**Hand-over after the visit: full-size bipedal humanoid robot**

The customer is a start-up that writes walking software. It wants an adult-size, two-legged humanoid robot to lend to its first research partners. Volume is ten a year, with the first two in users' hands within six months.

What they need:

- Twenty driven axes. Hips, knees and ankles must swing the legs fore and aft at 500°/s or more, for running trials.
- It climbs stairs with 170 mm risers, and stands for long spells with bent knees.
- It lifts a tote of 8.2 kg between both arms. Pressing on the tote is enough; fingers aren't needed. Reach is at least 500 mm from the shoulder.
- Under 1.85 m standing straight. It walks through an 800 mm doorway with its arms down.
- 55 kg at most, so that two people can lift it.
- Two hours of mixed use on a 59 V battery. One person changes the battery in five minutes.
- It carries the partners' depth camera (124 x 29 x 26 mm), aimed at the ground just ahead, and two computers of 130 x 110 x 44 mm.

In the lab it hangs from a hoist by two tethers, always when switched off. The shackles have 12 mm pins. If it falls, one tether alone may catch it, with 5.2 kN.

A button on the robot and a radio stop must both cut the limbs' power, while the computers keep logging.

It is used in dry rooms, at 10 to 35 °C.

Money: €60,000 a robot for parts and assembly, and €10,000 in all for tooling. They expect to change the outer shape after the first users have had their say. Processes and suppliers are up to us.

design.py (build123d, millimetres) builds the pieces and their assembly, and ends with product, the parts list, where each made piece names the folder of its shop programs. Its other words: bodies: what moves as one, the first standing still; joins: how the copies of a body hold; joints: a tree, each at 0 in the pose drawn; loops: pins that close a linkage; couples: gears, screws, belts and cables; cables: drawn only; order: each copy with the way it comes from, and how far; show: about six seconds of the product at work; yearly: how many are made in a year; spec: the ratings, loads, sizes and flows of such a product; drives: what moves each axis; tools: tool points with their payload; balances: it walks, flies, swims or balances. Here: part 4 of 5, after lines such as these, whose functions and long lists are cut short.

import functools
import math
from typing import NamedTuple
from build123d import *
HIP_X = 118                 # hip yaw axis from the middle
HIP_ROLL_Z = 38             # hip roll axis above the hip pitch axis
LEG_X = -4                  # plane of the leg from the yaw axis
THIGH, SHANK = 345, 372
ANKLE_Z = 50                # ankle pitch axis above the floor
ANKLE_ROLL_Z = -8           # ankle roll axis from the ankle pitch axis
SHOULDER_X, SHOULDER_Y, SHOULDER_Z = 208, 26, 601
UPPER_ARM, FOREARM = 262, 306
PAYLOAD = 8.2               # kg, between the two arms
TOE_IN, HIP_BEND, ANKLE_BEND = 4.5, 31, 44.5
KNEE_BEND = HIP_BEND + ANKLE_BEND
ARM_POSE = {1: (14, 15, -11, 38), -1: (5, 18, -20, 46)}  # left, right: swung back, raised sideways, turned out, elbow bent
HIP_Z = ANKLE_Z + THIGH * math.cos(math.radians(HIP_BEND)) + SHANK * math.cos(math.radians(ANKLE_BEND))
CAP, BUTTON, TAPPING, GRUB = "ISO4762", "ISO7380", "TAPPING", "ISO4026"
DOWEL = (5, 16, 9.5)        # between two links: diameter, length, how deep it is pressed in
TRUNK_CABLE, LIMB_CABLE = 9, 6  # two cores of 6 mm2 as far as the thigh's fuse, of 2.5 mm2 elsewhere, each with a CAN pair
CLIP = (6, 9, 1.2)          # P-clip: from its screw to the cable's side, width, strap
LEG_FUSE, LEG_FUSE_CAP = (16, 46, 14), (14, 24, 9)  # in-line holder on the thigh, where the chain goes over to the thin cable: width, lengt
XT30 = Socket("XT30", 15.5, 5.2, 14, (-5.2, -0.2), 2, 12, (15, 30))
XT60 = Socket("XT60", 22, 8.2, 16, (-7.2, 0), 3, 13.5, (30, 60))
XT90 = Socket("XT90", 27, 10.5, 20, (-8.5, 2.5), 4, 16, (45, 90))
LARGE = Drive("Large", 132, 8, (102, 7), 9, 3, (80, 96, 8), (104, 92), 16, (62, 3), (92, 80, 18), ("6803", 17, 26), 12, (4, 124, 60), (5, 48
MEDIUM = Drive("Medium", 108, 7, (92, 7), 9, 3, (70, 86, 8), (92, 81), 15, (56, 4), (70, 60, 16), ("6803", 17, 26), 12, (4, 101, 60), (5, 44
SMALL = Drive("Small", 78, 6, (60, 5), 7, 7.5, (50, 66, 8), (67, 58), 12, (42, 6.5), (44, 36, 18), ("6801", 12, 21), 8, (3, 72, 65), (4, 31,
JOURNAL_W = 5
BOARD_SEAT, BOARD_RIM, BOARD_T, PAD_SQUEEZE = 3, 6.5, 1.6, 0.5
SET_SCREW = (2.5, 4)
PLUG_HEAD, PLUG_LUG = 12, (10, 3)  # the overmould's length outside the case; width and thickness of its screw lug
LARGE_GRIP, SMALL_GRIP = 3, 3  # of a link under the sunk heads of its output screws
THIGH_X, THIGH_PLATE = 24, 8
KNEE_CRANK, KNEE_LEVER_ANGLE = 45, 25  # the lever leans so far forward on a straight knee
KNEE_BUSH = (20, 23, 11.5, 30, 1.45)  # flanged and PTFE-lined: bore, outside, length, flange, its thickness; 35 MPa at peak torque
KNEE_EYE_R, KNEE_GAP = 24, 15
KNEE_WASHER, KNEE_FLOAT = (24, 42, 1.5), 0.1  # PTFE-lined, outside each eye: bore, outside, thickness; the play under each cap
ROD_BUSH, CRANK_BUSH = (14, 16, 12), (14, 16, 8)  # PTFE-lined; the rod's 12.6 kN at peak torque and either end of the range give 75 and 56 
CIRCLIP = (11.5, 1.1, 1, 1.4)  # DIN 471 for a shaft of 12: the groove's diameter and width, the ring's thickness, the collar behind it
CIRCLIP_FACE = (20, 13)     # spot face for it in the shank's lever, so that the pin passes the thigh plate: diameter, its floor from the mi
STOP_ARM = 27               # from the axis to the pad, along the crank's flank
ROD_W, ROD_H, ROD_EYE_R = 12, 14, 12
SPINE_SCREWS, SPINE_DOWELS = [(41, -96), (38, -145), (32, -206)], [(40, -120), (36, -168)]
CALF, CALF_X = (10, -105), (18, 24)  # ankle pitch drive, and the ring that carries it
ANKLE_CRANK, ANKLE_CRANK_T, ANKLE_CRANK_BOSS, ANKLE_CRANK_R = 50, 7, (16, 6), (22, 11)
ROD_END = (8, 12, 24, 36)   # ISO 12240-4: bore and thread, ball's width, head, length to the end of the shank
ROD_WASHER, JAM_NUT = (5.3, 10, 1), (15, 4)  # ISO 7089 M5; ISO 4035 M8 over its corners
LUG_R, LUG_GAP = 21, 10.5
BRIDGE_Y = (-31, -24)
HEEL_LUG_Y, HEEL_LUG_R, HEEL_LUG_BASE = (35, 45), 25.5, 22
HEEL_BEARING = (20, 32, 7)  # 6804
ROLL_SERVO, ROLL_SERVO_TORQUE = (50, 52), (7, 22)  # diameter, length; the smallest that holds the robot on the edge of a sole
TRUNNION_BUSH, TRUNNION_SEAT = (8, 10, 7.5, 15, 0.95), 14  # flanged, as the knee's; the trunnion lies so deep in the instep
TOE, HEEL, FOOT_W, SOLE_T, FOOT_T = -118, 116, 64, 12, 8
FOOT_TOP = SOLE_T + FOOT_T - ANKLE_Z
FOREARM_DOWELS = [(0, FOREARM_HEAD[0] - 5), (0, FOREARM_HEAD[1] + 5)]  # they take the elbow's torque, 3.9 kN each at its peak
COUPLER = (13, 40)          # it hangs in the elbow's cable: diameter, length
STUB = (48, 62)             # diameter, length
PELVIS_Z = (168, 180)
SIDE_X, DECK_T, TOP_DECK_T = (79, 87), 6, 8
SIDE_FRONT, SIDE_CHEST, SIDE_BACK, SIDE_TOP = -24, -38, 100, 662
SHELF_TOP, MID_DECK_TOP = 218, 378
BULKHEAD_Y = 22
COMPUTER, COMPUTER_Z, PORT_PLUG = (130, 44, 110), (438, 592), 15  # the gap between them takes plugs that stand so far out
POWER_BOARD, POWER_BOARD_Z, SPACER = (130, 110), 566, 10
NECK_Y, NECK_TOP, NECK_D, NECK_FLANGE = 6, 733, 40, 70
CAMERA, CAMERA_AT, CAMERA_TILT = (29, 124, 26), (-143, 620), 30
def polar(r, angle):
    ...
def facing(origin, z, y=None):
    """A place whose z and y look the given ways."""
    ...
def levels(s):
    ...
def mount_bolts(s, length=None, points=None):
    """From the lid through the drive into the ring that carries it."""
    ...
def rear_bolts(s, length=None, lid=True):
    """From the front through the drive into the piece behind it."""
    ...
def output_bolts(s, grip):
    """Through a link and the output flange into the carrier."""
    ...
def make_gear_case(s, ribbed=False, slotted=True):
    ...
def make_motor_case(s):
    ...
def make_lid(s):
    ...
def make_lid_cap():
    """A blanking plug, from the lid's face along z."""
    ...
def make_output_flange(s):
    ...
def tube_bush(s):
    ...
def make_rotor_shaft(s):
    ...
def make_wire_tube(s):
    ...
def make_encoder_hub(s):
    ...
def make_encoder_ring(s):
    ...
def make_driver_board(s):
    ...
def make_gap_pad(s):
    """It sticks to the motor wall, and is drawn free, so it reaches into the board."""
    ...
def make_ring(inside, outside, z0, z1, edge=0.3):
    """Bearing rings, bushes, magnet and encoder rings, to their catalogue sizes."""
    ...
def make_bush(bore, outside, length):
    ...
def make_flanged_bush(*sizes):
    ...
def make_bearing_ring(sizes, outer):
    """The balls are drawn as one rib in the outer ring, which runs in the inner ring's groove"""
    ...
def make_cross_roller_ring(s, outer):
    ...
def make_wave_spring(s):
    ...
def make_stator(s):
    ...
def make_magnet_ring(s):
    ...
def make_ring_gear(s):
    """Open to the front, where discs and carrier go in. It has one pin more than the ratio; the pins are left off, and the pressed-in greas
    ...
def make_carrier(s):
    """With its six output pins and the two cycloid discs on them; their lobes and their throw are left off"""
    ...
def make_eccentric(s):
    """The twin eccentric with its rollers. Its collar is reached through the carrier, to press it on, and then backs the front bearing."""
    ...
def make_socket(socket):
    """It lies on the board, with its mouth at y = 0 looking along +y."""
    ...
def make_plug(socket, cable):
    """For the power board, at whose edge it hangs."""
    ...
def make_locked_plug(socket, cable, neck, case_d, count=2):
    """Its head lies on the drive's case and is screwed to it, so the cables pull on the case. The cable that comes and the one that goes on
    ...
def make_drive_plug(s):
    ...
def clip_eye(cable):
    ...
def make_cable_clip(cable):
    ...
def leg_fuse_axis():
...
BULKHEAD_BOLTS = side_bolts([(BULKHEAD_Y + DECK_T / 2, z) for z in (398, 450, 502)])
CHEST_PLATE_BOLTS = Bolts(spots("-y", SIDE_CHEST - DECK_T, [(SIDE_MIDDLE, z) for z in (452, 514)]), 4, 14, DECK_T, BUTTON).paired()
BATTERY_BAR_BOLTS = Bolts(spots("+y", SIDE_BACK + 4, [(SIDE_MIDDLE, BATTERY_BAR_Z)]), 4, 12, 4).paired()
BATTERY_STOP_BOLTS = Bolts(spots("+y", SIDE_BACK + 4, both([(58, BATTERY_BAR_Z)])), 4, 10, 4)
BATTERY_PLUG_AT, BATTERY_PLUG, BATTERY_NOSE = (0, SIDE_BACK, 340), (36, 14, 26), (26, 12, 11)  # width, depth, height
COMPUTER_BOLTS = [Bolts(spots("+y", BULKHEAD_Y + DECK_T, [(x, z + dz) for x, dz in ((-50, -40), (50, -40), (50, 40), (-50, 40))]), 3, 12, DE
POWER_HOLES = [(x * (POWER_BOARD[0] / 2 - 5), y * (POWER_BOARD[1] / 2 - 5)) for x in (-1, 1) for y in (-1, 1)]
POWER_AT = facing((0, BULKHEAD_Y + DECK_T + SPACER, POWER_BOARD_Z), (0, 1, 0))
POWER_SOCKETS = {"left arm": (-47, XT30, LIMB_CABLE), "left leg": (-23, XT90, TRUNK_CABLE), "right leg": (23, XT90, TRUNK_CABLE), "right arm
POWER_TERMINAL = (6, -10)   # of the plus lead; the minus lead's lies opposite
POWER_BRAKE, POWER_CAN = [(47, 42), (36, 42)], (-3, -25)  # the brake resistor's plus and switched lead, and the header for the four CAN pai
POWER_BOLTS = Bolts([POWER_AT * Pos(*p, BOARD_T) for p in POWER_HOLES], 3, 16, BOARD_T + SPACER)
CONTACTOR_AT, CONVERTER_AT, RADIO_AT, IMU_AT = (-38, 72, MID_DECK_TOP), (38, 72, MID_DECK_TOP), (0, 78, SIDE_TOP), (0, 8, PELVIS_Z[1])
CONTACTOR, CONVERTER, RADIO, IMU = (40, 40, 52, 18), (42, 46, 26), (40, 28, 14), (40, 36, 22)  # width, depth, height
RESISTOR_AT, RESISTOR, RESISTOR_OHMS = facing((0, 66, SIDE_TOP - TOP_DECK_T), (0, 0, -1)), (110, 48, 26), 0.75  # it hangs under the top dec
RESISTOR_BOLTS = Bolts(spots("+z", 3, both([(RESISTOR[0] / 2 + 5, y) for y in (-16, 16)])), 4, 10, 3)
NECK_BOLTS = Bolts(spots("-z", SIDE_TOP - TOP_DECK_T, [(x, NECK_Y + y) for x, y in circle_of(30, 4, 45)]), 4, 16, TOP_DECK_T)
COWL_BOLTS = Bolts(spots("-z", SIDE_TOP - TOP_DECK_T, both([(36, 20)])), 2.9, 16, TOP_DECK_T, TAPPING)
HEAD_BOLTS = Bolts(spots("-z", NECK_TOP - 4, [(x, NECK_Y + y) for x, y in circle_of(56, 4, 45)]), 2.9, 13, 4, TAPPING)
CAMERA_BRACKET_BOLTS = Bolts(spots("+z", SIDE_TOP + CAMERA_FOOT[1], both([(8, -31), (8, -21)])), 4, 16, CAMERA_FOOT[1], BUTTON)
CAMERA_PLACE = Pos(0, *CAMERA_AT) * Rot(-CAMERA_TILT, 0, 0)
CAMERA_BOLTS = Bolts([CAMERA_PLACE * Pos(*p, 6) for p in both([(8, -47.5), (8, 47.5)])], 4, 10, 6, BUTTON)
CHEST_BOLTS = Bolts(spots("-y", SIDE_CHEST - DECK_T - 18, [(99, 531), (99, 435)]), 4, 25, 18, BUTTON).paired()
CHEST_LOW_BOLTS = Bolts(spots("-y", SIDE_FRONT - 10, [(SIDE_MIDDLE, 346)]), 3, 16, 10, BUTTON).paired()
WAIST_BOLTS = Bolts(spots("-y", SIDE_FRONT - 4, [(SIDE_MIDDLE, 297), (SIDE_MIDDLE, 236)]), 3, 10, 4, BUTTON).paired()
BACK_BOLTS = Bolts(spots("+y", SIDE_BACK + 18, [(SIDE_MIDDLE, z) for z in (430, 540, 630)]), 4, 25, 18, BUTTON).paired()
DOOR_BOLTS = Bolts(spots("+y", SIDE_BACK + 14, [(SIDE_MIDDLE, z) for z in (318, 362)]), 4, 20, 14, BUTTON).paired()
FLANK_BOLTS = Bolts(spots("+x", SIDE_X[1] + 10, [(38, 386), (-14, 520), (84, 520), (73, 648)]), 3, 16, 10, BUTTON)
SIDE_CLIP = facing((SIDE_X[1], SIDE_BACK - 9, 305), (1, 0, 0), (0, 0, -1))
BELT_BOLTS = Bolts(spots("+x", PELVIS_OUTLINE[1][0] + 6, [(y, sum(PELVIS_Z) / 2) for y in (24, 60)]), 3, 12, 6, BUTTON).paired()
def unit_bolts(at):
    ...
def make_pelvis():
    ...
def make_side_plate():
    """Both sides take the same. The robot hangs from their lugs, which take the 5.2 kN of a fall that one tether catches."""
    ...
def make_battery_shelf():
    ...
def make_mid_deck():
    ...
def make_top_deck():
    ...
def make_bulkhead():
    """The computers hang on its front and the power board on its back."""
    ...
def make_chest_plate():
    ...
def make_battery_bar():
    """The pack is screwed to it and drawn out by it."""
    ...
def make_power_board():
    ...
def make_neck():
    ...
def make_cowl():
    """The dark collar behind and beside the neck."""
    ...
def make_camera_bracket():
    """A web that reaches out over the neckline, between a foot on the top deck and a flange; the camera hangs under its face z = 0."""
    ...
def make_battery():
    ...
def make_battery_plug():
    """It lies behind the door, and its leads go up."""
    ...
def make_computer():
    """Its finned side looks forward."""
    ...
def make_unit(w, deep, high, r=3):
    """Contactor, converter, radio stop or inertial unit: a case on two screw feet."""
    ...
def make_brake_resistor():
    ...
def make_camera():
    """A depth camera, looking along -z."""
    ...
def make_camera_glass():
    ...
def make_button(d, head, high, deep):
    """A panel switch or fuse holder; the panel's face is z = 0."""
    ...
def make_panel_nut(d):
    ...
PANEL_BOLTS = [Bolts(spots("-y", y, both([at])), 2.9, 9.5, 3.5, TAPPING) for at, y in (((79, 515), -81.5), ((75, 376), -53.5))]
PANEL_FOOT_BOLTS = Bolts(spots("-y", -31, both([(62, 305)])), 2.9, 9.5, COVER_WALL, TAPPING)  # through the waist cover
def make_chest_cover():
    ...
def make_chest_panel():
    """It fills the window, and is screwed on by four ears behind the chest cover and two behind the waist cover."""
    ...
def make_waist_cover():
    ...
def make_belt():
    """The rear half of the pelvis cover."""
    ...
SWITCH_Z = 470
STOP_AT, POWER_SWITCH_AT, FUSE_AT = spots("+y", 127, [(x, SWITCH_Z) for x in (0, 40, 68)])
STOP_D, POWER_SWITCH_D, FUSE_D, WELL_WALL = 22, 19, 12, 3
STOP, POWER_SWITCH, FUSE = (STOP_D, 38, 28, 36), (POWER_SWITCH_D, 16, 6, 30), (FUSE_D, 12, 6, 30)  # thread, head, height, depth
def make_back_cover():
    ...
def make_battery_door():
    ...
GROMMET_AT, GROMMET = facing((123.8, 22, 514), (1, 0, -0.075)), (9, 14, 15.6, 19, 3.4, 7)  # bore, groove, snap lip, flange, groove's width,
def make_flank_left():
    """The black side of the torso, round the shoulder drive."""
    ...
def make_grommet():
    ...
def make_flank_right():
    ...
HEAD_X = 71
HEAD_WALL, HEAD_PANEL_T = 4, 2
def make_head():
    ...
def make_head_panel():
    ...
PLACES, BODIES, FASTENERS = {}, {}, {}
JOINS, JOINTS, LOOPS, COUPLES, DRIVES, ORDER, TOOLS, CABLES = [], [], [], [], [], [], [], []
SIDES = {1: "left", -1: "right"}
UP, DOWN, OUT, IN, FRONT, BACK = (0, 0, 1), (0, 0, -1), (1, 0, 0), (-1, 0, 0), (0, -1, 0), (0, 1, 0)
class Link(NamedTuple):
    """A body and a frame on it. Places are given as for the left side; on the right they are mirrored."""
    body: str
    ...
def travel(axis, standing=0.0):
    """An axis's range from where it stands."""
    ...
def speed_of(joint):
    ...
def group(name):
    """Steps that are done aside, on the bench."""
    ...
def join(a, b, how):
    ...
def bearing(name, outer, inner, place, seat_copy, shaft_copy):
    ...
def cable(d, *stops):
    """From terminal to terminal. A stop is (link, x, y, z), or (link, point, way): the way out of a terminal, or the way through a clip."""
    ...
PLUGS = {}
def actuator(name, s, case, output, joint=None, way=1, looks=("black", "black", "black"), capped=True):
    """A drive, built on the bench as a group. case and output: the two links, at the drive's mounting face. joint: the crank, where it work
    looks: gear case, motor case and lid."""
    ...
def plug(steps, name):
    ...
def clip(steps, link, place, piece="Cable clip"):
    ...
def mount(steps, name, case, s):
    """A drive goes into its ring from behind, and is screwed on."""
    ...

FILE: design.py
def leg(torso):
    side = SIDES[torso.side]
    yaw = torso.at(Pos(HIP_X) * Rot(0, 0, -TOE_IN), f"{side} yaw link")
    roll = yaw.at(Location(), f"{side} roll link")
    thigh = roll.at(Pos(LEG_X) * Rot(-HIP_BEND, 0, 0), f"{side} thigh")
    crank = thigh.at(Rot(KNEE_BEND + KNEE_LEVER_ANGLE, 0, 0), f"{side} knee crank")
    rod = thigh.at(Pos(0, *polar(KNEE_CRANK, 90 + KNEE_BEND + KNEE_LEVER_ANGLE)), f"{side} knee rod")
    shank = thigh.at(Pos(0, 0, -THIGH) * Rot(KNEE_BEND, 0, 0), f"{side} shank")
    ankle_crank = shank.at(Pos(0, *CALF) * Rot(-ANKLE_BEND, 0, 0), f"{side} ankle crank")
    ankle_rod = ankle_crank.at(Pos(ROD_X + ROD_END[1] / 2, ANKLE_CRANK) * Rot(ANKLE_BEND - ANKLE_ROD_LEAN, 0, 0), f"{side} ankle rod")
    ankle = shank.at(Pos(0, 0, -SHANK) * Rot(-ANKLE_BEND, 0, 0), f"{side} ankle")
    foot = ankle.at(Location(), f"{side} foot")
    hip_yaw = yaw.hinge(f"{side} hip yaw", torso, UP, travel("hip yaw", -TOE_IN))
    hip_roll = roll.hinge(f"{side} hip roll", yaw, FRONT, travel("hip roll"), (0, 0, HIP_ROLL_Z))
    hip_pitch = thigh.hinge(f"{side} hip pitch", roll, IN, travel("hip pitch", HIP_BEND))
    knee = shank.hinge(f"{side} knee", thigh, OUT, travel("knee", KNEE_BEND))
    crank.hinge(crank.body, thigh, OUT, travel("knee", KNEE_BEND))
    rod.hinge(rod.body, crank, OUT)
    ankle_pitch = ankle.hinge(f"{side} ankle pitch", shank, IN, travel("ankle pitch", ANKLE_BEND))
    ankle_crank.hinge(ankle_crank.body, shank, IN, travel("ankle pitch", ANKLE_BEND))
    ankle_rod.hinge(ankle_rod.body, ankle_crank, OUT)  # both its ends are balls, but it swings in one plane
    ankle_roll = foot.hinge(f"{side} ankle roll", ankle, FRONT, travel("ankle roll"), (0, 0, ANKLE_ROLL_Z))
    LOOPS.append({"between": [rod.body, shank.body], "at": shank.point(0, *LEVER), "axis": shank.axis(OUT)})
    LOOPS.append({"between": [ankle_rod.body, ankle.body], "at": ankle_rod.point(0, 0, -ANKLE_ROD), "axis": shank.axis(OUT)})

    # hip yaw: the drive's output looks up, and the bracket closes its back
    case, output = yaw.at(YAW_DRIVE), torso.at(HIP_OUTPUT)
    steps = actuator(hip_yaw, MEDIUM, case, output, way=-1, looks=("black", "black", None))
    yaw.put(steps, yaw.add("Yaw bracket"), DOWN, 20)
    case.screw(steps, YAW_BOLTS)
    limb = [{"put": [f"@{hip_yaw} drive"]}]
    plug(limb, hip_yaw)

    # hip roll
    case, output = yaw.at(ROLL_DRIVE), roll.at(ROLL_DRIVE * Rot(0, 0, 90))
    actuator(hip_roll, LARGE, case, output)
    mount(limb, hip_roll, case, LARGE)

    # hip pitch: the yoke goes on first, and then the drive
    case, output = roll.at(PITCH_DRIVE), thigh.at(PITCH_OUTPUT)
    roll.put(limb, roll.handed("Roll yoke"), FRONT, 10)
    roll.at(ROLL_DRIVE * Rot(0, 0, 90)).screw(limb, output_bolts(LARGE, YOKE_GRIP))
    steps = actuator(hip_pitch, LARGE, case, output, capped=False)
    join(case.put(steps, case.add("Hip bumper", Pos(0, 0, levels(LARGE).end) * Rot(180, 0, 0)), DOWN, 5), f"Large lid black-{len(PLACES['Large lid black'])}", "glue")
    mount(limb, hip_pitch, case, LARGE)

    # shank, knee rod and crank are pinned together on the bench
    steps = group(f"{side} knee rod")
    knee_rod = rod.add("Knee rod")
    steps.append({"put": [knee_rod]})
    for bush in rod.put(steps, [rod.add("Knee rod bush", facing((-ROD_W / 2, 0, z), OUT)) for z in (0, -THIGH)], OUT, 14):
        join(bush, knee_rod, "press")
    knee_output = crank.at(facing((THIGH_X, 0, 0), IN))
    steps, knee_crank = group(f"{side} knee crank"), knee_output.add("Knee crank")
    steps.append({"put": [knee_crank]})
    join(knee_output.put(steps, knee_output.add("Crank journal"), UP, 40), knee_crank, "press")
    steps = group(f"{side} shank")
    shin = shank.handed("Shank")
    steps.append({"put": [shin]})
    join(shank.put(steps, shank.add("Knee shaft", facing((0, 0, 0), OUT)), OUT, 40), shin, "press")
    shank.put(steps, f"@{side} knee rod", (0, *polar(1, 90 + KNEE_LEVER_ANGLE)), 30)
    join(shank.put(steps, shank.add("Knee pin", facing((0, *LEVER), IN)), IN, 32), shin, "press")
    shank.put(steps, shank.add("Knee pin circlip", facing((CIRCLIP_FACE[1] + CIRCLIP[1] - CIRCLIP[2], *LEVER), OUT)), OUT, 5)
    crank.put(steps, f"@{side} knee crank", DOWN, 35)
    join(crank.put(steps, crank.add("Crank pin", facing((0, 0, KNEE_CRANK), IN)), IN, 30), knee_crank, "press")

    # thigh: the frame, and then plate, knee drive, crank and shank as one
    frame, plate = thigh.handed("Thigh frame"), thigh.handed("Thigh plate")
    knee_bush = lambda way: thigh.add("Knee bush", facing((way * KNEE_GAP, 0, -THIGH), (way, 0, 0)))
    steps = group(f"{side} thigh frame")
    steps.append({"put": [frame]})
    for copy in thigh.put(steps, [knee_bush(-1), thigh.add("Crank bush", facing((-THIGH_X, 0, 0), OUT)), *(thigh.add("Dowel 5x16", facing((THIGH_INSIDE - DOWEL[2], *p), OUT)) for p in SPINE_DOWELS)], OUT, 42):
        join(copy, frame, "press")
    stops = thigh.put(steps, [thigh.add("Knee stop pad", Rot(way * STOP_ANGLE, 0, 0) * facing((0, STOP_FACE, way * STOP_ARM), FRONT)) for way in (1, -1)], OUT, 30)
    for copy in stops:
        join(copy, frame, "glue")
    thigh.put(limb, f"@{side} thigh frame", OUT, 10)
    output.screw(limb, output_bolts(LARGE, LARGE_GRIP))
    steps = group(f"{side} thigh plate")
    steps.append({"put": [plate]})
    join(thigh.put(steps, knee_bush(1), IN, 12), plate, "press")
    case = thigh.at(KNEE_DRIVE)
    steps = actuator(knee, LARGE, case, knee_output, crank.body, looks=("bright", "bright", "black"))
    case.put(steps, f"@{side} thigh plate", UP, 12)
    thigh.screw(steps, KNEE_SHORT_BOLTS)
    thigh.put(steps, f"@{side} shank", IN, 30)
    knee_output.screw(steps, output_bolts(LARGE, LARGE_GRIP), 26)
    thigh.put(limb, f"@{knee} drive", OUT, 50)
    thigh.screw(limb, KNEE_LONG_BOLTS)
    thigh.screw(limb, SPINE_BOLTS)
    for way, cheek in ((OUT, plate), (IN, frame)):
        eye = thigh.at(facing((0, 0, -THIGH), way))
        shaft_end = eye.at(Location(), shank.body)
        join(eye.put(limb, eye.add("Knee thrust washer", Pos(0, 0, THIGH_X)), UP, 5), cheek, "glue")
        shaft_end.put(limb, shaft_end.add("Knee cap"), UP, 8)
        shaft_end.screw(limb, KNEE_CAP_BOLT, 4)
    plug(limb, knee)

    # ankle pitch drive and crank
    case, output = shank.at(ANKLE_DRIVE), ankle_crank.at(facing((CALF_X[0], 0, 0), OUT, BACK))
    actuator(ankle_pitch, SMALL, case, output, ankle_crank.body, looks=("bright", "bright", "bright"))
    case.put(limb, f"@{ankle_pitch} drive", DOWN, 45)
    case.screw(limb, mount_bolts(SMALL))
    plug(limb, ankle_pitch)
    steps, lever = group(f"{side} ankle crank"), output.add("Ankle crank")
    steps.append({"put": [lever]})
    join(output.put(steps, output.add("Rod pin", CRANK_BOSS), DOWN, 26), lever, "press")
    output.put(limb, f"@{side} ankle crank", UP, 8)
    output.screw(limb, output_bolts(SMALL, SMALL_GRIP))

    # ankle block
    steps = group(f"{side} ankle block")
    block = ankle.handed("Ankle block")
    steps.append({"put": [block]})
    join(ankle.put(steps, ankle.add("Trunnion bush", facing((0, BRIDGE_Y[0], ANKLE_ROLL_Z), BACK)), FRONT, 10), block, "press")
    join(ankle.put(steps, ankle.add("Rod pin", HEEL_BOSS), IN, 24), block, "press")
    shank.put(limb, f"@{side} ankle block", DOWN, 35)
    pin = ankle.put(limb, shank.add("Ankle pin", facing((0, 0, -SHANK), OUT)), OUT, 40)
    join(pin, shin, "press")
    for way in (OUT, IN):
        seat_face = shank.at(facing((0, 0, -SHANK), way))
        seat_face.put(limb, bearing("GE12", seat_face.at(Location(), ankle.body), seat_face, Pos(0, 0, LUG_GAP), block, pin), UP, 12)
        seat_face.put(limb, seat_face.add("Ankle cap"), UP, 8)
        seat_face.screw(limb, CAP_BOLT)

    # heel lug, with the rear bearing and the roll drive
    steps, lug = group(f"{side} heel"), foot.add("Heel lug")
    steps.append({"put": [lug]})
    foot.put(steps, bearing("6804", foot, ankle, ROLL_AXIS * Pos(0, 0, HEEL_LUG_Y[0]), lug, block), FRONT, 10)
    servo = foot.put(steps, (foot.add("Ankle roll drive case"), ankle.add("Ankle roll drive output")), BACK, 18)
    foot.screw(steps, SERVO_BOLTS)
    DRIVES.append({"joint": ankle_roll, "by": list(servo), "rated": ROLL_SERVO_TORQUE[0], "peak": ROLL_SERVO_TORQUE[1], "speed": speed_of(ankle_roll)})
    foot.put(limb, f"@{side} heel", BACK, 26)
    PLUGS[ankle_roll] = foot.at(SERVO_MOUTH), "Ankle roll drive plug", SERVO_NECK, XT30
    plug(limb, ankle_roll)

    # foot: it slides back on to its trunnion's bush, and two dowels set the lug in line with it
    steps, sole_plate = group(f"{side} foot"), foot.add("Foot")
    steps.append({"put": [sole_plate]})
    join(foot.put(steps, foot.add("Trunnion", facing((0, TOE_LUG_Y, ANKLE_ROLL_Z), BACK)), BACK, 16), sole_plate, "press")
    limb.append({"put": [f"@{side} foot"], "path": [foot.way((0, -9, 0)), foot.way((0, -9, -40))]})
    for dowel in foot.put(limb, [foot.add("Pull dowel 5x12", Pos(*p, FOOT_TOP - FOOT_T)) for p in HEEL_DOWELS], DOWN, 14):
        join(dowel, sole_plate, "press")
    foot.screw(limb, HEEL_LUG_BOLTS)
    join(foot.put(limb, foot.add("Sole", Pos(0, 0, -ANKLE_Z)), DOWN, 5), sole_plate, "glue")
    foot.screw(limb, SOLE_BOLTS, 4)

    # ankle rod
    steps = group(f"{side} ankle rod")
    steps.append({"put": [ankle_rod.add("Ankle rod", Pos(0, 0, -ANKLE_ROD / 2))]})
    for z, way, carrier in ((0, UP, ankle_crank), (-ANKLE_ROD, DOWN, ankle)):
        eye = ankle_rod.at(facing((0, 0, z), OUT, way))
        eye.put(steps, eye.add("Jam nut", facing((0, -ROD_END[3], 0), FRONT)), BACK, 19)
        eye.put(steps, (eye.add("Rod end"), eye.at(Location(), carrier.body).add("Rod end ball")), BACK, 15)
    shank.put(limb, f"@{side} ankle rod", OUT, 15)
    for boss in (output.at(CRANK_BOSS), ankle.at(HEEL_BOSS)):
        boss.put(limb, boss.add("Washer M5", Pos(0, 0, ROD_END[1])), UP, 4)
        boss.screw(limb, ROD_PIN_BOLT)

    # fuse, cable clip and covers
    clip(limb, thigh, LEG_FUSE_AT, "Leg fuse holder")
    clip(limb, shank, SHANK_CLIP)
    limb.append({"put": [shank.handed("Shank cover")], "path": [shank.way((0, -50, 0)), shank.way((0, -60, 80))]})
    shank.screw(limb, SHANK_COVER_BOLTS, 10)
    thigh.put(limb, thigh.add("Thigh cover"), FRONT, 180)
    thigh.screw(limb, THIGH_COVER_BOLTS, 10)

    # the whole leg goes under the pelvis
    group(f"{side} leg").extend(limb)
    yaw.put(ORDER, f"@{side} leg", DOWN, 20)
    torso.at(HIP_OUTPUT).screw(ORDER, output_bolts(MEDIUM, PELVIS_GRIP))
    clip(ORDER, torso, SIDE_CLIP, "Trunk clip")
    return yaw, roll, thigh, shank, ankle


def arm(torso):
    side, (back, raised, turned, bent) = SIDES[torso.side], ARM_POSE[torso.side]
    shoulder = torso.at(Pos(SHOULDER_X, SHOULDER_Y, SHOULDER_Z) * Rot(back, 0, 0), f"{side} shoulder")
    yoke = shoulder.at(Rot(0, -raised, 0), f"{side} arm yoke")
    upper = yoke.at(Rot(0, 0, turned), f"{side} upper arm")
    fore = upper.at(Pos(0, 0, -UPPER_ARM) * Rot(-bent, 0, 0), f"{side} forearm")
    pitch = shoulder.hinge(f"{side} shoulder pitch", torso, IN, travel("shoulder pitch", -back))
    roll = yoke.hinge(f"{side} shoulder roll", shoulder, FRONT, travel("shoulder roll", raised))
    yaw = upper.hinge(f"{side} arm yaw", yoke, UP, travel("arm yaw", turned))
    elbow = fore.hinge(f"{side} elbow", upper, IN, travel("elbow", bent))

    case, output = torso.at(SHOULDER_DRIVE), shoulder.at(SHOULDER_OUTPUT)
    actuator(pitch, MEDIUM, case, output)
    case.put(ORDER, f"@{pitch} drive", UP, 10)
    case.screw(ORDER, rear_bolts(MEDIUM))
    plug(ORDER, pitch)
    steps = group(f"{side} flank")
    steps.append({"put": [torso.handed("Flank")]})
    torso.put(steps, torso.add("Grommet", GROMMET_AT), OUT, 8)
    torso.put(ORDER, f"@{side} flank", OUT, 70)
    torso.screw(ORDER, FLANK_BOLTS)
    shoulder.put(ORDER, shoulder.add("Shoulder bracket", on_right=Rot(0, 180, 0)), OUT, 8)
    output.screw(ORDER, output_bolts(MEDIUM, BRACKET_GRIP))

    case = shoulder.at(SHOULDER_ROLL_DRIVE)
    actuator(roll, SMALL, case, yoke.at(SHOULDER_ROLL_OUTPUT))
    mount(ORDER, roll, case, SMALL)

    # the rest is built on the bench, from the yoke down
    limb = [{"put": [yoke.add("Arm yoke")]}]
    case, output = yoke.at(ARM_YAW_DRIVE), upper.at(ARM_YAW_OUTPUT)
    actuator(yaw, SMALL, case, output)
    case.put(limb, f"@{yaw} drive", UP, 8)
    case.screw(limb, rear_bolts(SMALL))
    plug(limb, yaw)
    upper.put(limb, upper.handed("Upper arm"), DOWN, 8)
    output.screw(limb, output_bolts(SMALL, UPPER_GRIP))
    upper.put(limb, upper.add("Upper arm tie", on_right=Rot(0, 0, 180)), IN, 35)
    for bolts in UPPER_TIE_BOLTS:
        upper.screw(limb, bolts)

    case, output = upper.at(ELBOW_DRIVE), fore.at(ELBOW_OUTPUT)
    actuator(elbow, SMALL, case, output, looks=("black", "black", "bright"))
    mount(limb, elbow, case, SMALL)
    fore.put(limb, fore.add("Elbow plate", on_right=Rot(0, 0, 180)), OUT, 8)
    output.screw(limb, output_bolts(SMALL, SMALL_GRIP))
    steps, forearm = group(f"{side} forearm"), fore.add("Forearm", on_right=Rot(0, 0, 180))
    steps.append({"put": [forearm]})
    for dowel in fore.put(steps, [fore.add("Dowel 5x16", facing((ELBOW_FACE - DOWEL[2], *p), OUT)) for p in FOREARM_DOWELS], OUT, 12):
        join(dowel, forearm, "press")
    fore.put(limb, f"@{side} forearm", IN, 10)
    fore.screw(limb, FOREARM_BOLTS)
    steps, core = group(f"{side} hand"), fore.add("Stub core", Pos(0, 0, WRIST))
    steps.append({"put": [core]})
    stub = fore.put(steps, fore.add("Hand stub", Pos(0, 0, WRIST)), DOWN, 32)
    join(stub, core, "glue")
    fore.put(limb, f"@{side} hand", DOWN, 8)
    fore.screw(limb, STUB_BOLT, 32)
    TOOLS.append({"on": stub, "at": fore.point(0, 0, WRIST - STUB[1] / 2), "payload_kg": PAYLOAD / 2})

    upper.put(limb, upper.handed("Upper arm cover"), OUT, 80)
    upper.screw(limb, UPPER_COVER_BOLTS, 15)
    fore.put(limb, fore.handed("Forearm cover"), OUT, 70)
    for bolts in FOREARM_COVER_BOLTS:
        fore.screw(limb, bolts, 20)
    upper.put(limb, upper.add("Cable coupler", COUPLER_AT), IN, 10)
    group(f"{side} arm").extend(limb)
    ORDER.append({"put": [f"@{side} arm"], "path": [yoke.way((0, -6, 0)), yoke.way((120, 0, 0))]})
    yoke.at(SHOULDER_ROLL_OUTPUT).screw(ORDER, output_bolts(SMALL, SMALL_GRIP))
    return shoulder, yoke, upper, fore


def trunk(torso):
    ORDER.append({"put": [torso.add("Pelvis")]})
    torso.put(ORDER, torso.add("Inertial unit", Pos(*IMU_AT)), UP, 10)
    torso.screw(ORDER, unit_bolts(IMU_AT))
    torso.put(ORDER, [torso.add("Side plate", Pos(x)) for x in (0, -sum(SIDE_X))], UP, 10)
    torso.screw(ORDER, PELVIS_BOLTS)
    torso.put(ORDER, torso.add("Battery shelf"), BACK, 130)
    torso.screw(ORDER, SHELF_BOLTS)

    steps = group("mid deck")
    steps.append({"put": [torso.add("Mid deck")]})
    for name, at in (("Contactor", CONTACTOR_AT), ("Converter", CONVERTER_AT)):
        torso.put(steps, torso.add(name, Pos(*at)), UP, 10)
        torso.screw(steps, unit_bolts(at))
    torso.put(ORDER, "@mid deck", BACK, 130)
    torso.screw(ORDER, MID_DECK_BOLTS)

    steps = group("bulkhead")
    steps.append({"put": [torso.add("Bulkhead")]})
    for name, z, bolts in zip(("Motion computer", "Perception computer"), COMPUTER_Z, COMPUTER_BOLTS):
        torso.put(steps, torso.add(name, Pos(0, 0, z)), FRONT, 10)
        torso.screw(steps, bolts)
    torso.put(steps, [torso.add("Spacer", POWER_AT * Pos(*p, -SPACER)) for p in POWER_HOLES], BACK, 10)
    board = torso.put(steps, torso.add("Power board", POWER_AT), BACK, 10)
    torso.screw(steps, POWER_BOLTS)
    for name, (x, socket, _) in POWER_SOCKETS.items():
        mouth = torso.at(POWER_AT * Pos(x, -POWER_BOARD[1] / 2, BOARD_T) * Rot(0, 0, 180))
        PLUGS[name] = mouth, f"{name.split()[1].title()} plug", 0, socket
        fixed = mouth.put(steps, mouth.add(f"{socket.name} socket"), UP, 12)
        join(fixed, board, "solder")
        join(mouth.put(steps, mouth.add(PLUGS[name][1]), BACK, 12), fixed, "press")  # nothing moves its cable, and it holds by the friction of its contacts
    torso.put(ORDER, "@bulkhead", FRONT, 90)
    torso.screw(ORDER, BULKHEAD_BOLTS)
    torso.put(ORDER, torso.add("Chest plate"), FRONT, 10)
    torso.screw(ORDER, CHEST_PLATE_BOLTS)

    steps = group("head")
    steps.append({"put": [torso.add("Neck", Pos(0, NECK_Y))]})
    shell = torso.put(steps, torso.add("Head"), UP, 10)
    for x, way in ((HEAD_X - HEAD_PANEL_T, OUT), (-HEAD_X, IN)):
        join(torso.put(steps, torso.add("Head panel", Pos(x)), way, 10), shell, "glue")
    torso.screw(steps, HEAD_BOLTS)
    torso.put(steps, torso.add("Cowl"), BACK, 100)
    torso.put(steps, torso.add("Top deck"), DOWN, 10)
    torso.screw(steps, COWL_BOLTS)
    torso.screw(steps, NECK_BOLTS)
    torso.put(steps, torso.add("Brake resistor", RESISTOR_AT), DOWN, 10)
    torso.screw(steps, RESISTOR_BOLTS.moved(RESISTOR_AT))
    torso.put(steps, torso.add("Radio stop", Pos(*RADIO_AT)), BACK, 40)
    torso.screw(steps, unit_bolts(RADIO_AT))
    torso.put(ORDER, "@head", UP, 75)
    torso.screw(ORDER, TOP_DECK_BOLTS)
    torso.put(ORDER, torso.add("Belt"), BACK, 140)
    torso.screw(ORDER, BELT_BOLTS, 5)


def dress(torso):
    steps = group("battery")
    pack = torso.add("Battery")
    steps.append({"put": [pack]})
    torso.put(steps, torso.add("Battery bar"), BACK, 10)
    torso.screw(steps, BATTERY_STOP_BOLTS)
    torso.put(ORDER, "@battery", BACK, 130)
    torso.screw(ORDER, BATTERY_BAR_BOLTS)
    join(torso.put(ORDER, torso.add("Battery plug", Pos(*BATTERY_PLUG_AT)), BACK, 14), pack, "press")  # it holds by the friction of its contacts

    steps = group("chest")
    steps.append({"put": [torso.add("Chest cover")]})
    torso.put(steps, torso.add("Waist cover"), DOWN, 10)
    torso.put(steps, torso.add("Chest panel"), BACK, 30)
    for bolts in (*PANEL_BOLTS, PANEL_FOOT_BOLTS):
        torso.screw(steps, bolts)
    torso.put(ORDER, "@chest", FRONT, 90)
    torso.screw(ORDER, WAIST_BOLTS)
    torso.screw(ORDER, CHEST_BOLTS)
    torso.screw(ORDER, CHEST_LOW_BOLTS)

    steps = group("camera")
    steps.append({"put": [torso.add("Camera bracket", CAMERA_PLACE)]})
    lens = torso.at(CAMERA_PLACE)
    lens.put(steps, (lens.add("Depth camera"), lens.add("Camera window")), DOWN, 10)
    torso.screw(steps, CAMERA_BOLTS)
    torso.put(ORDER, "@camera", FRONT, 60)
    torso.screw(ORDER, CAMERA_BRACKET_BOLTS)

    steps = group("back")
    steps.append({"put": [torso.add("Back cover")]})
    for name, at in (("Stop button", STOP_AT), ("Power switch", POWER_SWITCH_AT), ("Fuse holder", FUSE_AT)):
        torso.put(steps, torso.add(name, at), BACK, 45)
        torso.put(steps, torso.add(f"{name} nut", at * Pos(0, 0, -WELL_WALL)), FRONT, 45)
    torso.put(ORDER, "@back", BACK, 80)
    torso.screw(ORDER, BACK_BOLTS)
    torso.put(ORDER, torso.add("Battery door"), BACK, 60)
    torso.screw(ORDER, DOOR_BOLTS)

TORSO = Link("torso", Pos(0, 0, HIP_Z))
trunk(TORSO)
LEGS = {side: leg(TORSO._replace(side=side)) for side in SIDES}
ARMS = {side: arm(TORSO._replace(side=side)) for side in SIDES}
dress(TORSO)


# ================================================================ cables: each loop is long enough for its joint's whole range
def tail(name, side=0):
    """The back of a plug; a drive's plug takes the cable that comes and the one that goes on, side by side."""
    mouth, piece, neck, socket = PLUGS[name]
    return mouth, (side * ((LIMB_CABLE if piece.startswith(("Small", "Ankle")) else TRUNK_CABLE) + 1) / 2, neck + PLUG_HEAD, socket.h / 2), BACK


def clipped(link, place, way, d=LIMB_CABLE):
    """Straight through a clip's eye, along its y (way 1) or against it."""
    x, z = clip_eye(d)
    return [(link.at(place), (x, way * y, z), (0, way, 0)) for y in (-CLIP[1] / 2, CLIP[1] / 2)]


def wire_limbs(torso, yaw, roll, thigh, shank, ankle, shoulder, yoke, upper, fore):
    side = SIDES[torso.side]
    limb = tail(f"{side} leg"), tail(f"{side} arm")
    hip_yaw, hip_roll, hip_pitch, knee, calf, pitch, raising, twist, elbow = (functools.partial(tail, f"{side} {name}") for name in (
        "hip yaw", "hip roll", "hip pitch", "knee", "ankle pitch", "shoulder pitch", "shoulder roll", "arm yaw", "elbow"))
    fuse = lambda way: (thigh.at(LEG_FUSE_AT), (leg_fuse_axis()[0], way * LEG_FUSE[1] / 2, leg_fuse_axis()[1]), (0, way, 0))
    coupler = lambda way: (upper.at(COUPLER_AT), (0, 0, way * COUPLER[1] / 2), (0, 0, way))
    cable(TRUNK_CABLE, limb[0], (torso, 38, 48, 460), (torso, 85, 60, 420), (torso, 95, 74, 367), *clipped(torso, SIDE_CLIP, 1, TRUNK_CABLE),
          (torso, 104, 25, 227), (torso, 118, 26, 206), (torso, 132, 50, 185), (torso, 132, 72, 172), (yaw, (5, 95, 137), (0, 0, -1)), hip_yaw(-1))
    cable(TRUNK_CABLE, hip_yaw(1), (yaw, (-5, 97, 129), (0, 2, 5)), (yaw, (-2, 129, 150), (1, 7, 0)), hip_roll(-1))
    cable(TRUNK_CABLE, hip_roll(1), (yaw, -37, 156, 162), (yaw, -94, 139, 134), (yaw, -96, 122, 23), (roll, -98, 129, -73), (roll, -95, 83, -95), hip_pitch(1))
    cable(TRUNK_CABLE, hip_pitch(-1), (roll, -86, 55, -116), (roll, -47, 64, -153), (thigh, 21, 137, -90), (thigh, 70, 134, -14), knee(-1))
    cable(TRUNK_CABLE, knee(1), (thigh, 55, 122, -24), (thigh, 1, 104, -77), fuse(1))
    cable(LIMB_CABLE, fuse(-1), (thigh, -38, 67, -223), (thigh, -66, 65, -237), (thigh, -70, 1, -281), (thigh, -52, 6, -305), calf(1))
    cable(LIMB_CABLE, calf(-1), (shank, -38, 72, -41), (shank, -38, 104, -72), (shank, -31, 69, -134), (shank, -14, 33, -190), (shank, -6, 21, -240), *clipped(shank, SHANK_CLIP, -1),
          (shank, -8, 29, -311), (shank, -12, 60, -328), (ankle, -6, 67, 85), tail(f"{side} ankle roll"))
    cable(LIMB_CABLE, limb[1], (torso, 55, 45, 467), (torso, 87, 42, 459), (torso, 105, 35, 484), pitch(1))
    cable(LIMB_CABLE, pitch(-1), (torso, (107, 21, 515), (12, 1, -1)), (torso.at(GROMMET_AT), (0, 0, 0), UP), (torso, 149, 35, 515), (torso, 169, 78, 520), (shoulder, -73, 94, 11), (shoulder, -71, 50, 54), raising(1))
    cable(LIMB_CABLE, raising(-1), (shoulder, -67, 59, 60), (shoulder, -50, 102, 7), (yoke, -65, 76, -35), (yoke, -82, 26, -50), twist(1))
    cable(LIMB_CABLE, twist(-1), (yoke, (-80, -20, -43), (-5, -9, 2)), (upper, (-68, -84, -63), (1, -4, -9)), (upper, (-70, -75, -101), (-2, 7, -6)),
          (upper, (-89, -10, -111), (2, 11, -6)), coupler(1))  # a free loop in front of the armpit, which pays out as the arm turns either way
    cable(LIMB_CABLE, coupler(-1), elbow())


def wire_torso(torso):
    at = lambda x, y, z, way: (torso, (x, y, z), way)
    battery = lambda x: at(x, SIDE_BACK + BATTERY_PLUG[1] / 2, BATTERY_PLUG_AT[2] + BATTERY_PLUG[2] / 2, UP)
    on_board = lambda x, y: (torso.at(POWER_AT), (x, y, BOARD_T), UP)
    terminal = lambda sign: on_board(sign * POWER_TERMINAL[0], POWER_TERMINAL[1])
    panel = lambda place, unit, x, z=0: at(place.position.X + x, place.position.Y - unit[-1], SWITCH_Z + z, FRONT)
    stop, switch, fuse = (functools.partial(panel, *unit) for unit in ((STOP_AT, STOP), (POWER_SWITCH_AT, POWER_SWITCH), (FUSE_AT, FUSE)))
    contactor, converter, radio = MID_DECK_TOP + CONTACTOR[2], MID_DECK_TOP + CONVERTER[2], RADIO_AT[1] + RADIO[1] / 2
    coil = CONTACTOR_AT[1] + CONTACTOR[1] / 2
    lower, upper = COMPUTER_Z[0] + COMPUTER[2] / 2, COMPUTER_Z[1] - COMPUTER[2] / 2
    cable(6, battery(-12), (torso, -19, 121, 397), (torso, -38, 131, 445), (torso, -46, 100, 461), at(-46, 76, contactor, UP))
    cable(6, at(-30, 66, contactor, UP), (torso, -24, 74, 490), (torso, -10, 70, 535), terminal(1))
    cable(6, battery(-4), (torso, -6, 106, 400), (torso, -20, 92, 446), (torso, -18, 89, 500), (torso, 4, 79, 540), terminal(-1))
    cable(3, battery(13), (torso, 30, 108, 390), (torso, 66, 81, 437), (torso, 69, 80, 459), fuse(0, -3))
    cable(3, fuse(0, 3), (torso, 63, 85, 473), (torso, 49, 85, 473), switch(4, 3))
    cable(3, switch(0, -4), (torso, 44, 79, 451), at(48, 78, converter, UP))
    cable(3, battery(6), (torso, 10, 113, 397), (torso, 25, 104, 423), at(38, 86, converter, UP))
    cable(4, at(26, 58, converter, UP), (torso, 22, 48, 426), at(20, BULKHEAD_Y, 432, BACK))
    for y in (12, -4):  # 12 V and Ethernet; the ports lie apart, so that each plug has the whole gap
        cable(4, at(-50, y, lower, UP), at(-50, y, lower + PORT_PLUG, UP), *((torso, way * x, y, (lower + upper) / 2 - way * z) for way in (-1, 1) for x, z in ((45, 6), (30, 12), (14, 7))[::-way]),
              at(50, y, upper - PORT_PLUG, UP), at(50, y, upper, DOWN))
    for x, y in POWER_BRAKE:
        cable(5, on_board(x, y), (torso, -x, 55, 614), at(-x, RESISTOR_AT.position.Y - 5, RESISTOR_AT.position.Z - RESISTOR[2], DOWN))
    cable(3, at(8, BULKHEAD_Y, 460, BACK), (torso, 8, 56, 476), (torso, 6, 62, 515), on_board(*POWER_CAN))
    cable(3, at(24, 72, converter, UP), (torso, 12, 70, 452), stop(4))
    cable(3, stop(-4), (torso, -2, 74, 484), (torso, 12, 92, 520), (torso, 8, 106, 600), (torso, 6, 112, 654), at(6, radio, SIDE_TOP + 7, BACK))
    cable(3, at(-6, radio, SIDE_TOP + 7, BACK), (torso, -10, 112, 654), (torso, -40, 112, 560), (torso, -62, 118, 440), (torso, -48, 110, 404), at(-44, coil, 400, BACK))
    cable(3, at(CONTACTOR_AT[0] + CONTACTOR[0] / 2, 72, 396, OUT), at(CONVERTER_AT[0] - CONVERTER[0] / 2, 72, 396, IN))
    cable(3, at(10, IMU_AT[1] - IMU[1] / 2, PELVIS_Z[1] + 12, FRONT), (torso, 12, -22, 197), (torso, 27, -19, 274), at(58, -19, COMPUTER_Z[0] - COMPUTER[2] / 2, DOWN))
    cable(4, (torso.at(CAMERA_PLACE), (CAMERA[0] / 2, -40, -8), OUT), (torso, 42, -160, 644), (torso, 33, -90, 669), (torso, 51, -20, 679), (torso, 56, -3, 661), at(57, 0, COMPUTER_Z[1] + COMPUTER[2] / 2, UP))


wire_torso(TORSO)
for hand in SIDES:
    wire_limbs(TORSO._replace(side=hand), *LEGS[hand], *ARMS[hand])


def copies(name, piece):
    return [place * piece for place in PLACES[name]]


if __name__ == "__main__":
    assembly = Compound(children=[
        *copies("Pelvis", make_pelvis()),  # Pelvis
        *copies("Inertial unit", make_unit(*IMU)),  # Inertial unit
        *copies("Cap screw M3x8", make_screw(CAP, 3, 8)),  # Cap screw M3x8
        *copies("Side plate", make_side_plate()),  # Side plate
        *copies("Cap screw M4x16", make_screw(CAP, 4, 16)),  # Cap screw M4x16
        *copies("Battery shelf", make_battery_shelf()),  # Battery shelf
        *copies("Cap screw M3x16", make_screw(CAP, 3, 16)),  # Cap screw M3x16
        *copies("Mid deck", make_mid_deck()),  # Mid deck
        *copies("Contactor", make_unit(*CONTACTOR)),  # Contactor
        *copies("Converter", make_unit(*CONVERTER)),  # Converter
        *copies("Bulkhead", make_bulkhead()),  # Bulkhead
        *copies("Motion computer", make_computer()),  # Motion computer
        *copies("Button screw M3x12", make_screw(BUTTON, 3, 12)),  # Button screw M3x12
        *copies("Perception computer", make_computer()),  # Perception computer
        *copies("Spacer", make_ring(3.2, 6, 0, SPACER)),  # Spacer
        *copies("Power board", make_power_board()),  # Power board
        *copies("XT30 socket", make_socket(XT30)),  # XT30 socket
        *copies("Arm plug", make_plug(XT30, LIMB_CABLE)),  # Arm plug
        *copies("XT90 socket", make_socket(XT90)),  # XT90 socket
        *copies("Leg plug", make_plug(XT90, TRUNK_CABLE)),  # Leg plug
        *copies("Chest plate", make_chest_plate()),  # Chest plate
        *copies("Button screw M4x14", make_screw(BUTTON, 4, 14)),  # Button screw M4x14
        *copies("Neck", make_neck()),  # Neck
        *copies("Head", make_head()),  # Head
        *copies("Head panel", make_head_panel()),  # Head panel
        *copies("Tapping screw 2.9x13", make_screw(TAPPING, 2.9, 13)),  # Tapping screw 2.9x13
        *copies("Cowl", make_cowl()),  # Cowl
        *copies("Top deck", make_top_deck()),  # Top deck
        *copies("Tapping screw 2.9x16", make_screw(TAPPING, 2.9, 16)),  # Tapping screw 2.9x16
        *copies("Brake resistor", make_brake_resistor()),  # Brake resistor
        *copies("Cap screw M4x10", make_screw(CAP, 4, 10)),  # Cap screw M4x10
        *copies("Radio stop", make_unit(*RADIO)),  # Radio stop
        *copies("Belt", make_belt()),  # Belt
        *copies("Medium rotor shaft", make_rotor_shaft(MEDIUM)),  # Medium rotor shaft
        *copies("Tube bush", make_bush(*tube_bush(LARGE))),  # Tube bush
        *copies("Medium magnet ring", make_magnet_ring(MEDIUM)),  # Medium magnet ring
        *copies("Medium ring gear", make_ring_gear(MEDIUM)),  # Medium ring gear
        *copies("Medium carrier", make_carrier(MEDIUM)),  # Medium carrier
        *copies("Medium eccentric", make_eccentric(MEDIUM)),  # Medium eccentric
        *copies("Bearing 6803 outer ring", make_bearing_ring((*LARGE.journal[1:], JOURNAL_W), True)),  # Bearing 6803 outer ring
        *copies("Bearing 6803 inner ring", make_bearing_ring((*LARGE.journal[1:], JOURNAL_W), False)),  # Bearing 6803 inner ring
        *copies("Medium motor case black", make_motor_case(MEDIUM)),  # Medium motor case black
        *copies("Medium stator", make_stator(MEDIUM)),  # Medium stator
        *copies("Encoder hub", make_encoder_hub(LARGE)),  # Encoder hub
        *copies("Output encoder ring", make_encoder_ring(LARGE)),  # Output encoder ring
        *copies("Medium gear case black", make_gear_case(MEDIUM)),  # Medium gear case black
        *copies("Medium output bearing outer ring", make_cross_roller_ring(MEDIUM, True)),  # Medium output bearing outer ring
        *copies("Medium output bearing inner ring", make_cross_roller_ring(MEDIUM, False)),  # Medium output bearing inner ring
        *copies("Medium output flange", make_output_flange(MEDIUM)),  # Medium output flange
        *copies("Wave spring", make_wave_spring(LARGE)),  # Wave spring
        *copies("Rotor encoder ring", make_encoder_ring(LARGE)),  # Rotor encoder ring
        *copies("Medium wire tube", make_wire_tube(MEDIUM)),  # Medium wire tube
        *copies("Medium gap pad", make_gap_pad(MEDIUM)),  # Medium gap pad
        *copies("Medium driver board", make_driver_board(MEDIUM)),  # Medium driver board
        *copies("Cap screw M2.5x6", make_screw(CAP, 2.5, 6)),  # Cap screw M2.5x6
        *copies("Set screw M2.5x4", make_set_screw(*SET_SCREW)),  # Set screw M2.5x4
        *copies("Yaw bracket", make_yaw_bracket()),  # Yaw bracket
        *copies("Cap screw M4x50", make_screw(CAP, 4, 50)),  # Cap screw M4x50
        *copies("Medium drive plug", make_drive_plug(MEDIUM)),  # Medium drive plug
        *copies("Button screw M3x8", make_screw(BUTTON, 3, 8)),  # Button screw M3x8
        *copies("Large rotor shaft", make_rotor_shaft(LARGE)),  # Large rotor shaft
        *copies("Large magnet ring", make_magnet_ring(LARGE)),  # Large magnet ring
        *copies("Large ring gear", make_ring_gear(LARGE)),  # Large ring gear
        *copies("Large carrier", make_carrier(LARGE)),  # Large carrier
        *copies("Large eccentric", make_eccentric(LARGE)),  # Large eccentric
        *copies("Large motor case black", make_motor_case(LARGE)),  # Large motor case black
        *copies("Large stator", make_stator(LARGE)),  # Large stator
        *copies("Large gear case black", make_gear_case(LARGE, ribbed=True)),  # Large gear case black
        *copies("Large output bearing outer ring", make_cross_roller_ring(LARGE, True)),  # Large output bearing outer ring
        *copies("Large output bearing inner ring", make_cross_roller_ring(LARGE, False)),  # Large output bearing inner ring
        *copies("Large output flange", make_output_flange(LARGE)),  # Large output flange
        *copies("Large wire tube", make_wire_tube(LARGE)),  # Large wire tube
        *copies("Large gap pad", make_gap_pad(LARGE)),  # Large gap pad
        *copies("Large driver board", make_driver_board(LARGE)),  # Large driver board
        *copies("XT60 socket", make_socket(XT60)),  # XT60 socket
        *copies("Large lid black", make_lid(LARGE)),  # Large lid black
        *copies("Cap screw M3x45", make_screw(CAP, 3, 45)),  # Cap screw M3x45
        *copies("Lid cap", make_lid_cap()),  # Lid cap
        *copies("Cap screw M4x60", make_screw(CAP, 4, 60)),  # Cap screw M4x60
        *copies("Large drive plug", make_drive_plug(LARGE)),  # Large drive plug
        *copies("Roll yoke left", make_roll_yoke_left()),  # Roll yoke left
        *copies("Cap screw M5x35", make_screw(CAP, 5, 35)),  # Cap screw M5x35
        *copies("Hip bumper", make_bumper()),  # Hip bumper
        *copies("Knee rod", make_knee_rod()),  # Knee rod
        *copies("Knee rod bush", make_bush(*ROD_BUSH)),  # Knee rod bush
        *copies("Knee crank", make_knee_crank()),  # Knee crank
        *copies("Crank journal", make_crank_journal()),  # Crank journal
        *copies("Shank left", make_shank_left()),  # Shank left
        *copies("Knee shaft", make_knee_shaft()),  # Knee shaft
        *copies("Knee pin", make_knee_pin()),  # Knee pin
        *copies("Knee pin circlip", make_circlip()),  # Knee pin circlip
        *copies("Crank pin", make_crank_pin()),  # Crank pin
        *copies("Thigh frame left", make_thigh_frame_left()),  # Thigh frame left
        *copies("Thigh plate left", make_thigh_plate_left()),  # Thigh plate left
        *copies("Knee bush", make_flanged_bush(*KNEE_BUSH)),  # Knee bush
        *copies("Crank bush", make_bush(*CRANK_BUSH)),  # Crank bush
        *copies("Dowel 5x16", make_ring(0, DOWEL[0], 0, DOWEL[1], 0.5)),  # Dowel 5x16
        *copies("Knee stop pad", make_stop_pad()),  # Knee stop pad
        *copies("Cap screw M5x20", make_screw(CAP, 5, 20)),  # Cap screw M5x20
        *copies("Large motor case bright", make_motor_case(LARGE)),  # Large motor case bright
        *copies("Large gear case bright", make_gear_case(LARGE)),  # Large gear case bright
        *copies("Cap screw M4x70", make_screw(CAP, 4, 70)),  # Cap screw M4x70
        *copies("Cap screw M5x12", make_screw(CAP, 5, 12)),  # Cap screw M5x12
        *copies("Knee thrust washer", make_ring(*KNEE_WASHER[:2], 0, KNEE_WASHER[2], 0)),  # Knee thrust washer
        *copies("Knee cap", make_knee_cap()),  # Knee cap
        *copies("Button screw M6x16", make_screw(BUTTON, 6, 16)),  # Button screw M6x16
        *copies("Small rotor shaft", make_rotor_shaft(SMALL)),  # Small rotor shaft
        *copies("Small tube bush", make_bush(*tube_bush(SMALL))),  # Small tube bush
        *copies("Small magnet ring", make_magnet_ring(SMALL)),  # Small magnet ring
        *copies("Small ring gear", make_ring_gear(SMALL)),  # Small ring gear
        *copies("Small carrier", make_carrier(SMALL)),  # Small carrier
        *copies("Small eccentric", make_eccentric(SMALL)),  # Small eccentric
        *copies("Bearing 6801 outer ring", make_bearing_ring((*SMALL.journal[1:], JOURNAL_W), True)),  # Bearing 6801 outer ring
        *copies("Bearing 6801 inner ring", make_bearing_ring((*SMALL.journal[1:], JOURNAL_W), False)),  # Bearing 6801 inner ring
        *copies("Small motor case bright", make_motor_case(SMALL)),  # Small motor case bright
        *copies("Small stator", make_stator(SMALL)),  # Small stator
        *copies("Small encoder hub", make_encoder_hub(SMALL)),  # Small encoder hub
        *copies("Small output encoder ring", make_encoder_ring(SMALL)),  # Small output encoder ring
        *copies("Small gear case bright", make_gear_case(SMALL)),  # Small gear case bright
        *copies("Small output bearing outer ring", make_cross_roller_ring(SMALL, True)),  # Small output bearing outer ring
        *copies("Small output bearing inner ring", make_cross_roller_ring(SMALL, False)),  # Small output bearing inner ring
        *copies("Small output flange", make_output_flange(SMALL)),  # Small output flange
        *copies("Small wave spring", make_wave_spring(SMALL)),  # Small wave spring
        *copies("Small rotor encoder ring", make_encoder_ring(SMALL)),  # Small rotor encoder ring
        *copies("Small wire tube", make_wire_tube(SMALL)),  # Small wire tube
        *copies("Small gap pad", make_gap_pad(SMALL)),  # Small gap pad
        *copies("Small driver board", make_driver_board(SMALL)),  # Small driver board
        *copies("Small lid bright", make_lid(SMALL)),  # Small lid bright
        *copies("Cap screw M3x65", make_screw(CAP, 3, 65)),  # Cap screw M3x65
        *copies("Small drive plug", make_drive_plug(SMALL)),  # Small drive plug
        *copies("Ankle crank", make_ankle_crank()),  # Ankle crank
        *copies("Rod pin", make_rod_pin()),  # Rod pin
        *copies("Cap screw M4x20", make_screw(CAP, 4, 20)),  # Cap screw M4x20
        *copies("Ankle block left", make_ankle_block_left()),  # Ankle block left
        *copies("Trunnion bush", make_flanged_bush(*TRUNNION_BUSH)),  # Trunnion bush
        *copies("Ankle pin", make_ankle_pin()),  # Ankle pin
        *copies("Bearing GE12 outer ring", make_ankle_bearing(True)),  # Bearing GE12 outer ring
        *copies("Bearing GE12 inner ring", make_ankle_bearing(False)),  # Bearing GE12 inner ring
        *copies("Ankle cap", make_ankle_cap()),  # Ankle cap
        *copies("Button screw M4x10", make_screw(BUTTON, 4, 10)),  # Button screw M4x10
        *copies("Heel lug", make_heel_lug()),  # Heel lug
        *copies("Bearing 6804 outer ring", make_bearing_ring(HEEL_BEARING, True)),  # Bearing 6804 outer ring
        *copies("Bearing 6804 inner ring", make_bearing_ring(HEEL_BEARING, False)),  # Bearing 6804 inner ring
        *copies("Ankle roll drive case", make_servo_case()),  # Ankle roll drive case
        *copies("Ankle roll drive output", make_servo_output()),  # Ankle roll drive output
        *copies("Button screw M3x16", make_screw(BUTTON, 3, 16)),  # Button screw M3x16
        *copies("Ankle roll drive plug", make_locked_plug(XT30, LIMB_CABLE, SERVO_NECK, ROLL_SERVO[0], 1)),  # Ankle roll drive plug
        *copies("Foot", make_foot()),  # Foot
        *copies("Trunnion", make_trunnion()),  # Trunnion
        *copies("Pull dowel 5x12", make_pull_dowel()),  # Pull dowel 5x12
        *copies("Sole", make_sole()),  # Sole
        *copies("Tapping screw 2.9x9.5", make_screw(TAPPING, 2.9, 9.5)),  # Tapping screw 2.9x9.5
        *copies("Ankle rod", make_ankle_rod()),  # Ankle rod
        *copies("Jam nut", make_jam_nut()),  # Jam nut
        *copies("Rod end", make_rod_end()),  # Rod end
        *copies("Rod end ball", make_rod_ball()),  # Rod end ball
        *copies("Washer M5", make_ring(*ROD_WASHER[:2], 0, ROD_WASHER[2], 0)),  # Washer M5
        *copies("Button screw M5x8", make_screw(BUTTON, 5, 8)),  # Button screw M5x8
        *copies("Leg fuse holder", make_leg_fuse()),  # Leg fuse holder
        *copies("Cable clip", make_cable_clip(LIMB_CABLE)),  # Cable clip
        *copies("Shank cover left", make_shank_cover_left()),  # Shank cover left
        *copies("Button screw M3x10", make_screw(BUTTON, 3, 10)),  # Button screw M3x10
        *copies("Thigh cover", make_thigh_cover()),  # Thigh cover
        *copies("Button screw M4x16", make_screw(BUTTON, 4, 16)),  # Button screw M4x16
        *copies("Cap screw M5x25", make_screw(CAP, 5, 25)),  # Cap screw M5x25
        *copies("Trunk clip", make_cable_clip(TRUNK_CABLE)),  # Trunk clip
        *copies("Roll yoke right", make_roll_yoke_right()),  # Roll yoke right
        *copies("Shank right", make_shank_right()),  # Shank right
        *copies("Thigh frame right", make_thigh_frame_right()),  # Thigh frame right
        *copies("Thigh plate right", make_thigh_plate_right()),  # Thigh plate right
        *copies("Ankle block right", make_ankle_block_right()),  # Ankle block right
        *copies("Shank cover right", make_shank_cover_right()),  # Shank cover right
        *copies("Medium lid black", make_lid(MEDIUM)),  # Medium lid black
        *copies("Flank left", make_flank_left()),  # Flank left
        *copies("Grommet", make_grommet()),  # Grommet
        *copies("Shoulder bracket", make_shoulder_bracket()),  # Shoulder bracket
        *copies("Cap screw M5x30", make_screw(CAP, 5, 30)),  # Cap screw M5x30
        *copies("Small motor case black", make_motor_case(SMALL)),  # Small motor case black
        *copies("Small gear case black", make_gear_case(SMALL)),  # Small gear case black
        *copies("Small lid black", make_lid(SMALL)),  # Small lid black
        *copies("Arm yoke", make_arm_yoke()),  # Arm yoke
        *copies("Upper arm left", make_upper_arm_left()),  # Upper arm left
        *copies("Cap screw M4x25", make_screw(CAP, 4, 25)),  # Cap screw M4x25
        *copies("Upper arm tie", make_upper_arm_tie()),  # Upper arm tie
        *copies("Elbow plate", make_elbow_plate()),  # Elbow plate
        *copies("Forearm", make_forearm()),  # Forearm
        *copies("Cap screw M4x12", make_screw(CAP, 4, 12)),  # Cap screw M4x12
        *copies("Stub core", make_stub_core()),  # Stub core
        *copies("Hand stub", make_stub()),  # Hand stub
        *copies("Button screw M6x40", make_screw(BUTTON, 6, 40)),  # Button screw M6x40
        *copies("Upper arm cover left", make_upper_arm_cover_left()),  # Upper arm cover left
        *copies("Forearm cover left", make_forearm_cover_left()),  # Forearm cover left
        *copies("Cable coupler", make_coupler()),  # Cable coupler
        *copies("Flank right", make_flank_right()),  # Flank right
        *copies("Upper arm right", make_upper_arm_right()),  # Upper arm right
        *copies("Upper arm cover right", make_upper_arm_cover_right()),  # Upper arm cover right
        *copies("Forearm cover right", make_forearm_cover_right()),  # Forearm cover right
        *copies("Battery", make_battery()),  # Battery
        *copies("Battery bar", make_battery_bar()),  # Battery bar
        *copies("Battery plug", make_battery_plug()),  # Battery plug
        *copies("Chest cover", make_chest_cover()),  # Chest cover
        *copies("Waist cover", make_waist_cover()),  # Waist cover
        *copies("Chest panel", make_chest_panel()),  # Chest panel
        *copies("Button screw M4x25", make_screw(BUTTON, 4, 25)),  # Button screw M4x25
        *copies("Camera bracket", make_camera_bracket()),  # Camera bracket
        *copies("Depth camera", make_camera()),  # Depth camera
        *copies("Camera window", make_camera_glass()),  # Camera window
        *copies("Back cover", make_back_cover()),  # Back cover
        *copies("Stop button", make_button(*STOP)),  # Stop button
        *copies("Stop button nut", make_panel_nut(STOP_D)),  # Stop button nut
        *copies("Power switch", make_button(*POWER_SWITCH)),  # Power switch
        *copies("Power switch nut", make_panel_nut(POWER_SWITCH_D)),  # Power switch nut
        *copies("Fuse holder", make_button(*FUSE)),  # Fuse holder
        *copies("Fuse holder nut", make_panel_nut(FUSE_D)),  # Fuse holder nut
        *copies("Battery door", make_battery_door()),  # Battery door
        *copies("Button screw M4x20", make_screw(BUTTON, 4, 20)),  # Button screw M4x20
    ])

# ================================================================ product
SILVER, BRIGHT, BLACK, BLACK_PAINT, STEEL = "#b7bdcb paint", "aluminium", "#1c1c1f anodised aluminium", "#1c1c1f paint", "blackened steel"
